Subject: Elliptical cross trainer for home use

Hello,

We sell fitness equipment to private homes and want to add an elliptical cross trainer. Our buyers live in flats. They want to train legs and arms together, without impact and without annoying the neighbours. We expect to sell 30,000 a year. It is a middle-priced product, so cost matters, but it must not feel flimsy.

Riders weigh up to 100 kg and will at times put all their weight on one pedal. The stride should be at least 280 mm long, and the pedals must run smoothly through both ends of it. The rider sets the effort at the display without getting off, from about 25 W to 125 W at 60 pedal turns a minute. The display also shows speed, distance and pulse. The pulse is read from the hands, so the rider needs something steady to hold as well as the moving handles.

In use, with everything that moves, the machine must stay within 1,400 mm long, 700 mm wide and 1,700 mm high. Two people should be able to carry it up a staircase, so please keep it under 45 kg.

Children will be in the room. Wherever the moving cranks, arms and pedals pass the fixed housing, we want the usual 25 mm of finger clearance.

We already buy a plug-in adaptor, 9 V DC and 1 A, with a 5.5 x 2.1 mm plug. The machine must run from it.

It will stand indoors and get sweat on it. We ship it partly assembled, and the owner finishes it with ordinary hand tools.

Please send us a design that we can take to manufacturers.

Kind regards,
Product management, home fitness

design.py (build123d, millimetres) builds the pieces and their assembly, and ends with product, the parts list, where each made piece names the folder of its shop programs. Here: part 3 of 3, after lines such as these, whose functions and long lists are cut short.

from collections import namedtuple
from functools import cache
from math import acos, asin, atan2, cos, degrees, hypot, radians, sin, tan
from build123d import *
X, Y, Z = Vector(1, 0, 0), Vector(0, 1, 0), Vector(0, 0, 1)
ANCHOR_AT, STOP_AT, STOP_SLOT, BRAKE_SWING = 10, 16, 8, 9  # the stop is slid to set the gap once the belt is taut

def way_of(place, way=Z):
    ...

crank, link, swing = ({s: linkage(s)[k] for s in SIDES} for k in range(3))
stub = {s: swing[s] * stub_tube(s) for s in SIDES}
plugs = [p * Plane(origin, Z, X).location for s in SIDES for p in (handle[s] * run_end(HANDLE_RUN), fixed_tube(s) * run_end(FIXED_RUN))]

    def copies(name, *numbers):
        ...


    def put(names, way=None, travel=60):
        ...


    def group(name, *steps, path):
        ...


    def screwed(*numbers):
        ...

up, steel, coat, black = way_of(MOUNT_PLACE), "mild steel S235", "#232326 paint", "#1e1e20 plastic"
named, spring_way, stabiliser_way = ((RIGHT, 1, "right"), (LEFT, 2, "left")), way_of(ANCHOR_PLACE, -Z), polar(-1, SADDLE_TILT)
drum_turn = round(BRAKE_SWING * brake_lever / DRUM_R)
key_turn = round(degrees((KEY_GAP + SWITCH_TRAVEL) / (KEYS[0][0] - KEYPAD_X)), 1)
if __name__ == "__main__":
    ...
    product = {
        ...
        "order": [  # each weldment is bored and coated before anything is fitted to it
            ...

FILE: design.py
            *(step for s, i, hand in named for step in (
                *group(f"{hand} swing arm", put(f"Top sleeve-{i}"), put(f"Swing arm {hand}-1", way_of(stub[s], -X)), put(f"Handle socket {hand}-1", way_of(stub[s], X)),
                       put(f"Low sleeve-{i}", way_of(swing[s], -Z)), put([f"Large bush-{2 * i - 1}", f"Small bush-{4 * i - 3}"], -Y),
                       put([f"Large bush-{2 * i}", f"Small bush-{4 * i - 2}"], Y), put(f"Fork spacer-{i}", Y * s, 80), path=[Y * s * 200]),
                put(f"Axle washer-{i}", Y * s), put(f"Axle screw-{i}", Y * s), put(f"Axle cap-{i}", Y * s), put(f"Washer M16-{i}", Y * s),
                *group(f"{hand} knuckle", put(f"Knuckle strap-{i}"), put(f"Knuckle sleeve-{i}", Y), put(f"Small bush-{4 * i - 1}", -Y), put(f"Small bush-{4 * i}", Y),
                       put(f"Crank pin-{i}", Y * s, 100), path=[Y * s * 80]),
                put(f"Lock nut M12-{i}", Y * -s, 17),
                *group(f"{hand} pedal arm", put(f"Pedal arm-{i}"), put(f"Fork-{i}", way_of(link[s], -Z)), put(f"Arm plug-{i}", way_of(link[s], X)),
                       *(put(names, way_of(link[s])) for names in (copies("Arm spacer", 3 * i - 2, 3 * i - 1, 3 * i), f"Pedal {hand}-1", copies("Pedal bolt", 2 * i - 1, 2 * i))),
                       put(copies("Lock nut M8", 2 * i + 1, 2 * i + 2), way_of(link[s], -Z)), path=[way_of(link[s], X) * 50, Y * s * 250]),
                put(f"Fork bolt-{i}", Y * s, 90), put(f"Lock nut M10-{i}", Y * -s, 20),
                put(f"Arm bolt-{i}", way_of(link[s])), put(f"Lock nut M8-{i}", way_of(link[s], -Z), 20),
                *group(f"{hand} handle", put(f"Handle-{i}"), put(f"Handle spigot-{i}", way_of(stub[s], -X)), {"put": [f"Handle grip-{i}"], "along": f"Handle-{i}"},
                       put(f"Grip plug-{2 * i - 1}", way_of(plugs[2 * i - 2])), path=[way_of(stub[s], X) * 100]), *screwed(7 + 2 * i, 8 + 2 * i))),
            *group("console", put("Console top-1"), put("Window-1", up), put("Display-1", -up), put(copies("Display screw", 1, 2, 3, 4), -up), put("Keypad-1", -up),
                   put("Board-1", -up), put(copies("Console screw", 1, 2, 3, 4), -up), put("Console back-1", -up), put(copies("Insert", 1, 2, 3, 4), -up),
                   put(copies("Console screw", 5, 6, 7, 8), -up), path=[up * 400]),
            put(copies("Mount screw", 1, 2, 3, 4), -up, 12),
        ],
        "show": [{"light": True, "seconds": 0.3}, {"move": {"key 1": key_turn}, "seconds": 0.2}, {"move": {"key 1": 0, "drum": drum_turn}, "seconds": 0.5},
                 {"move": {"crank": 1080}, "seconds": 5, "steady": True}],
        "carries": [{"on": ["Pedal right-1"], "newtons": 1080}],
        "spec": {"volts": 9, "watts": 4, "grams": 39000, "size": [None, None, 1510],
                 "work": [{"drive": "drum", "by": "motor", "out": "brake", "travel": BRAKE_SWING, "rated": 800}]},
    }
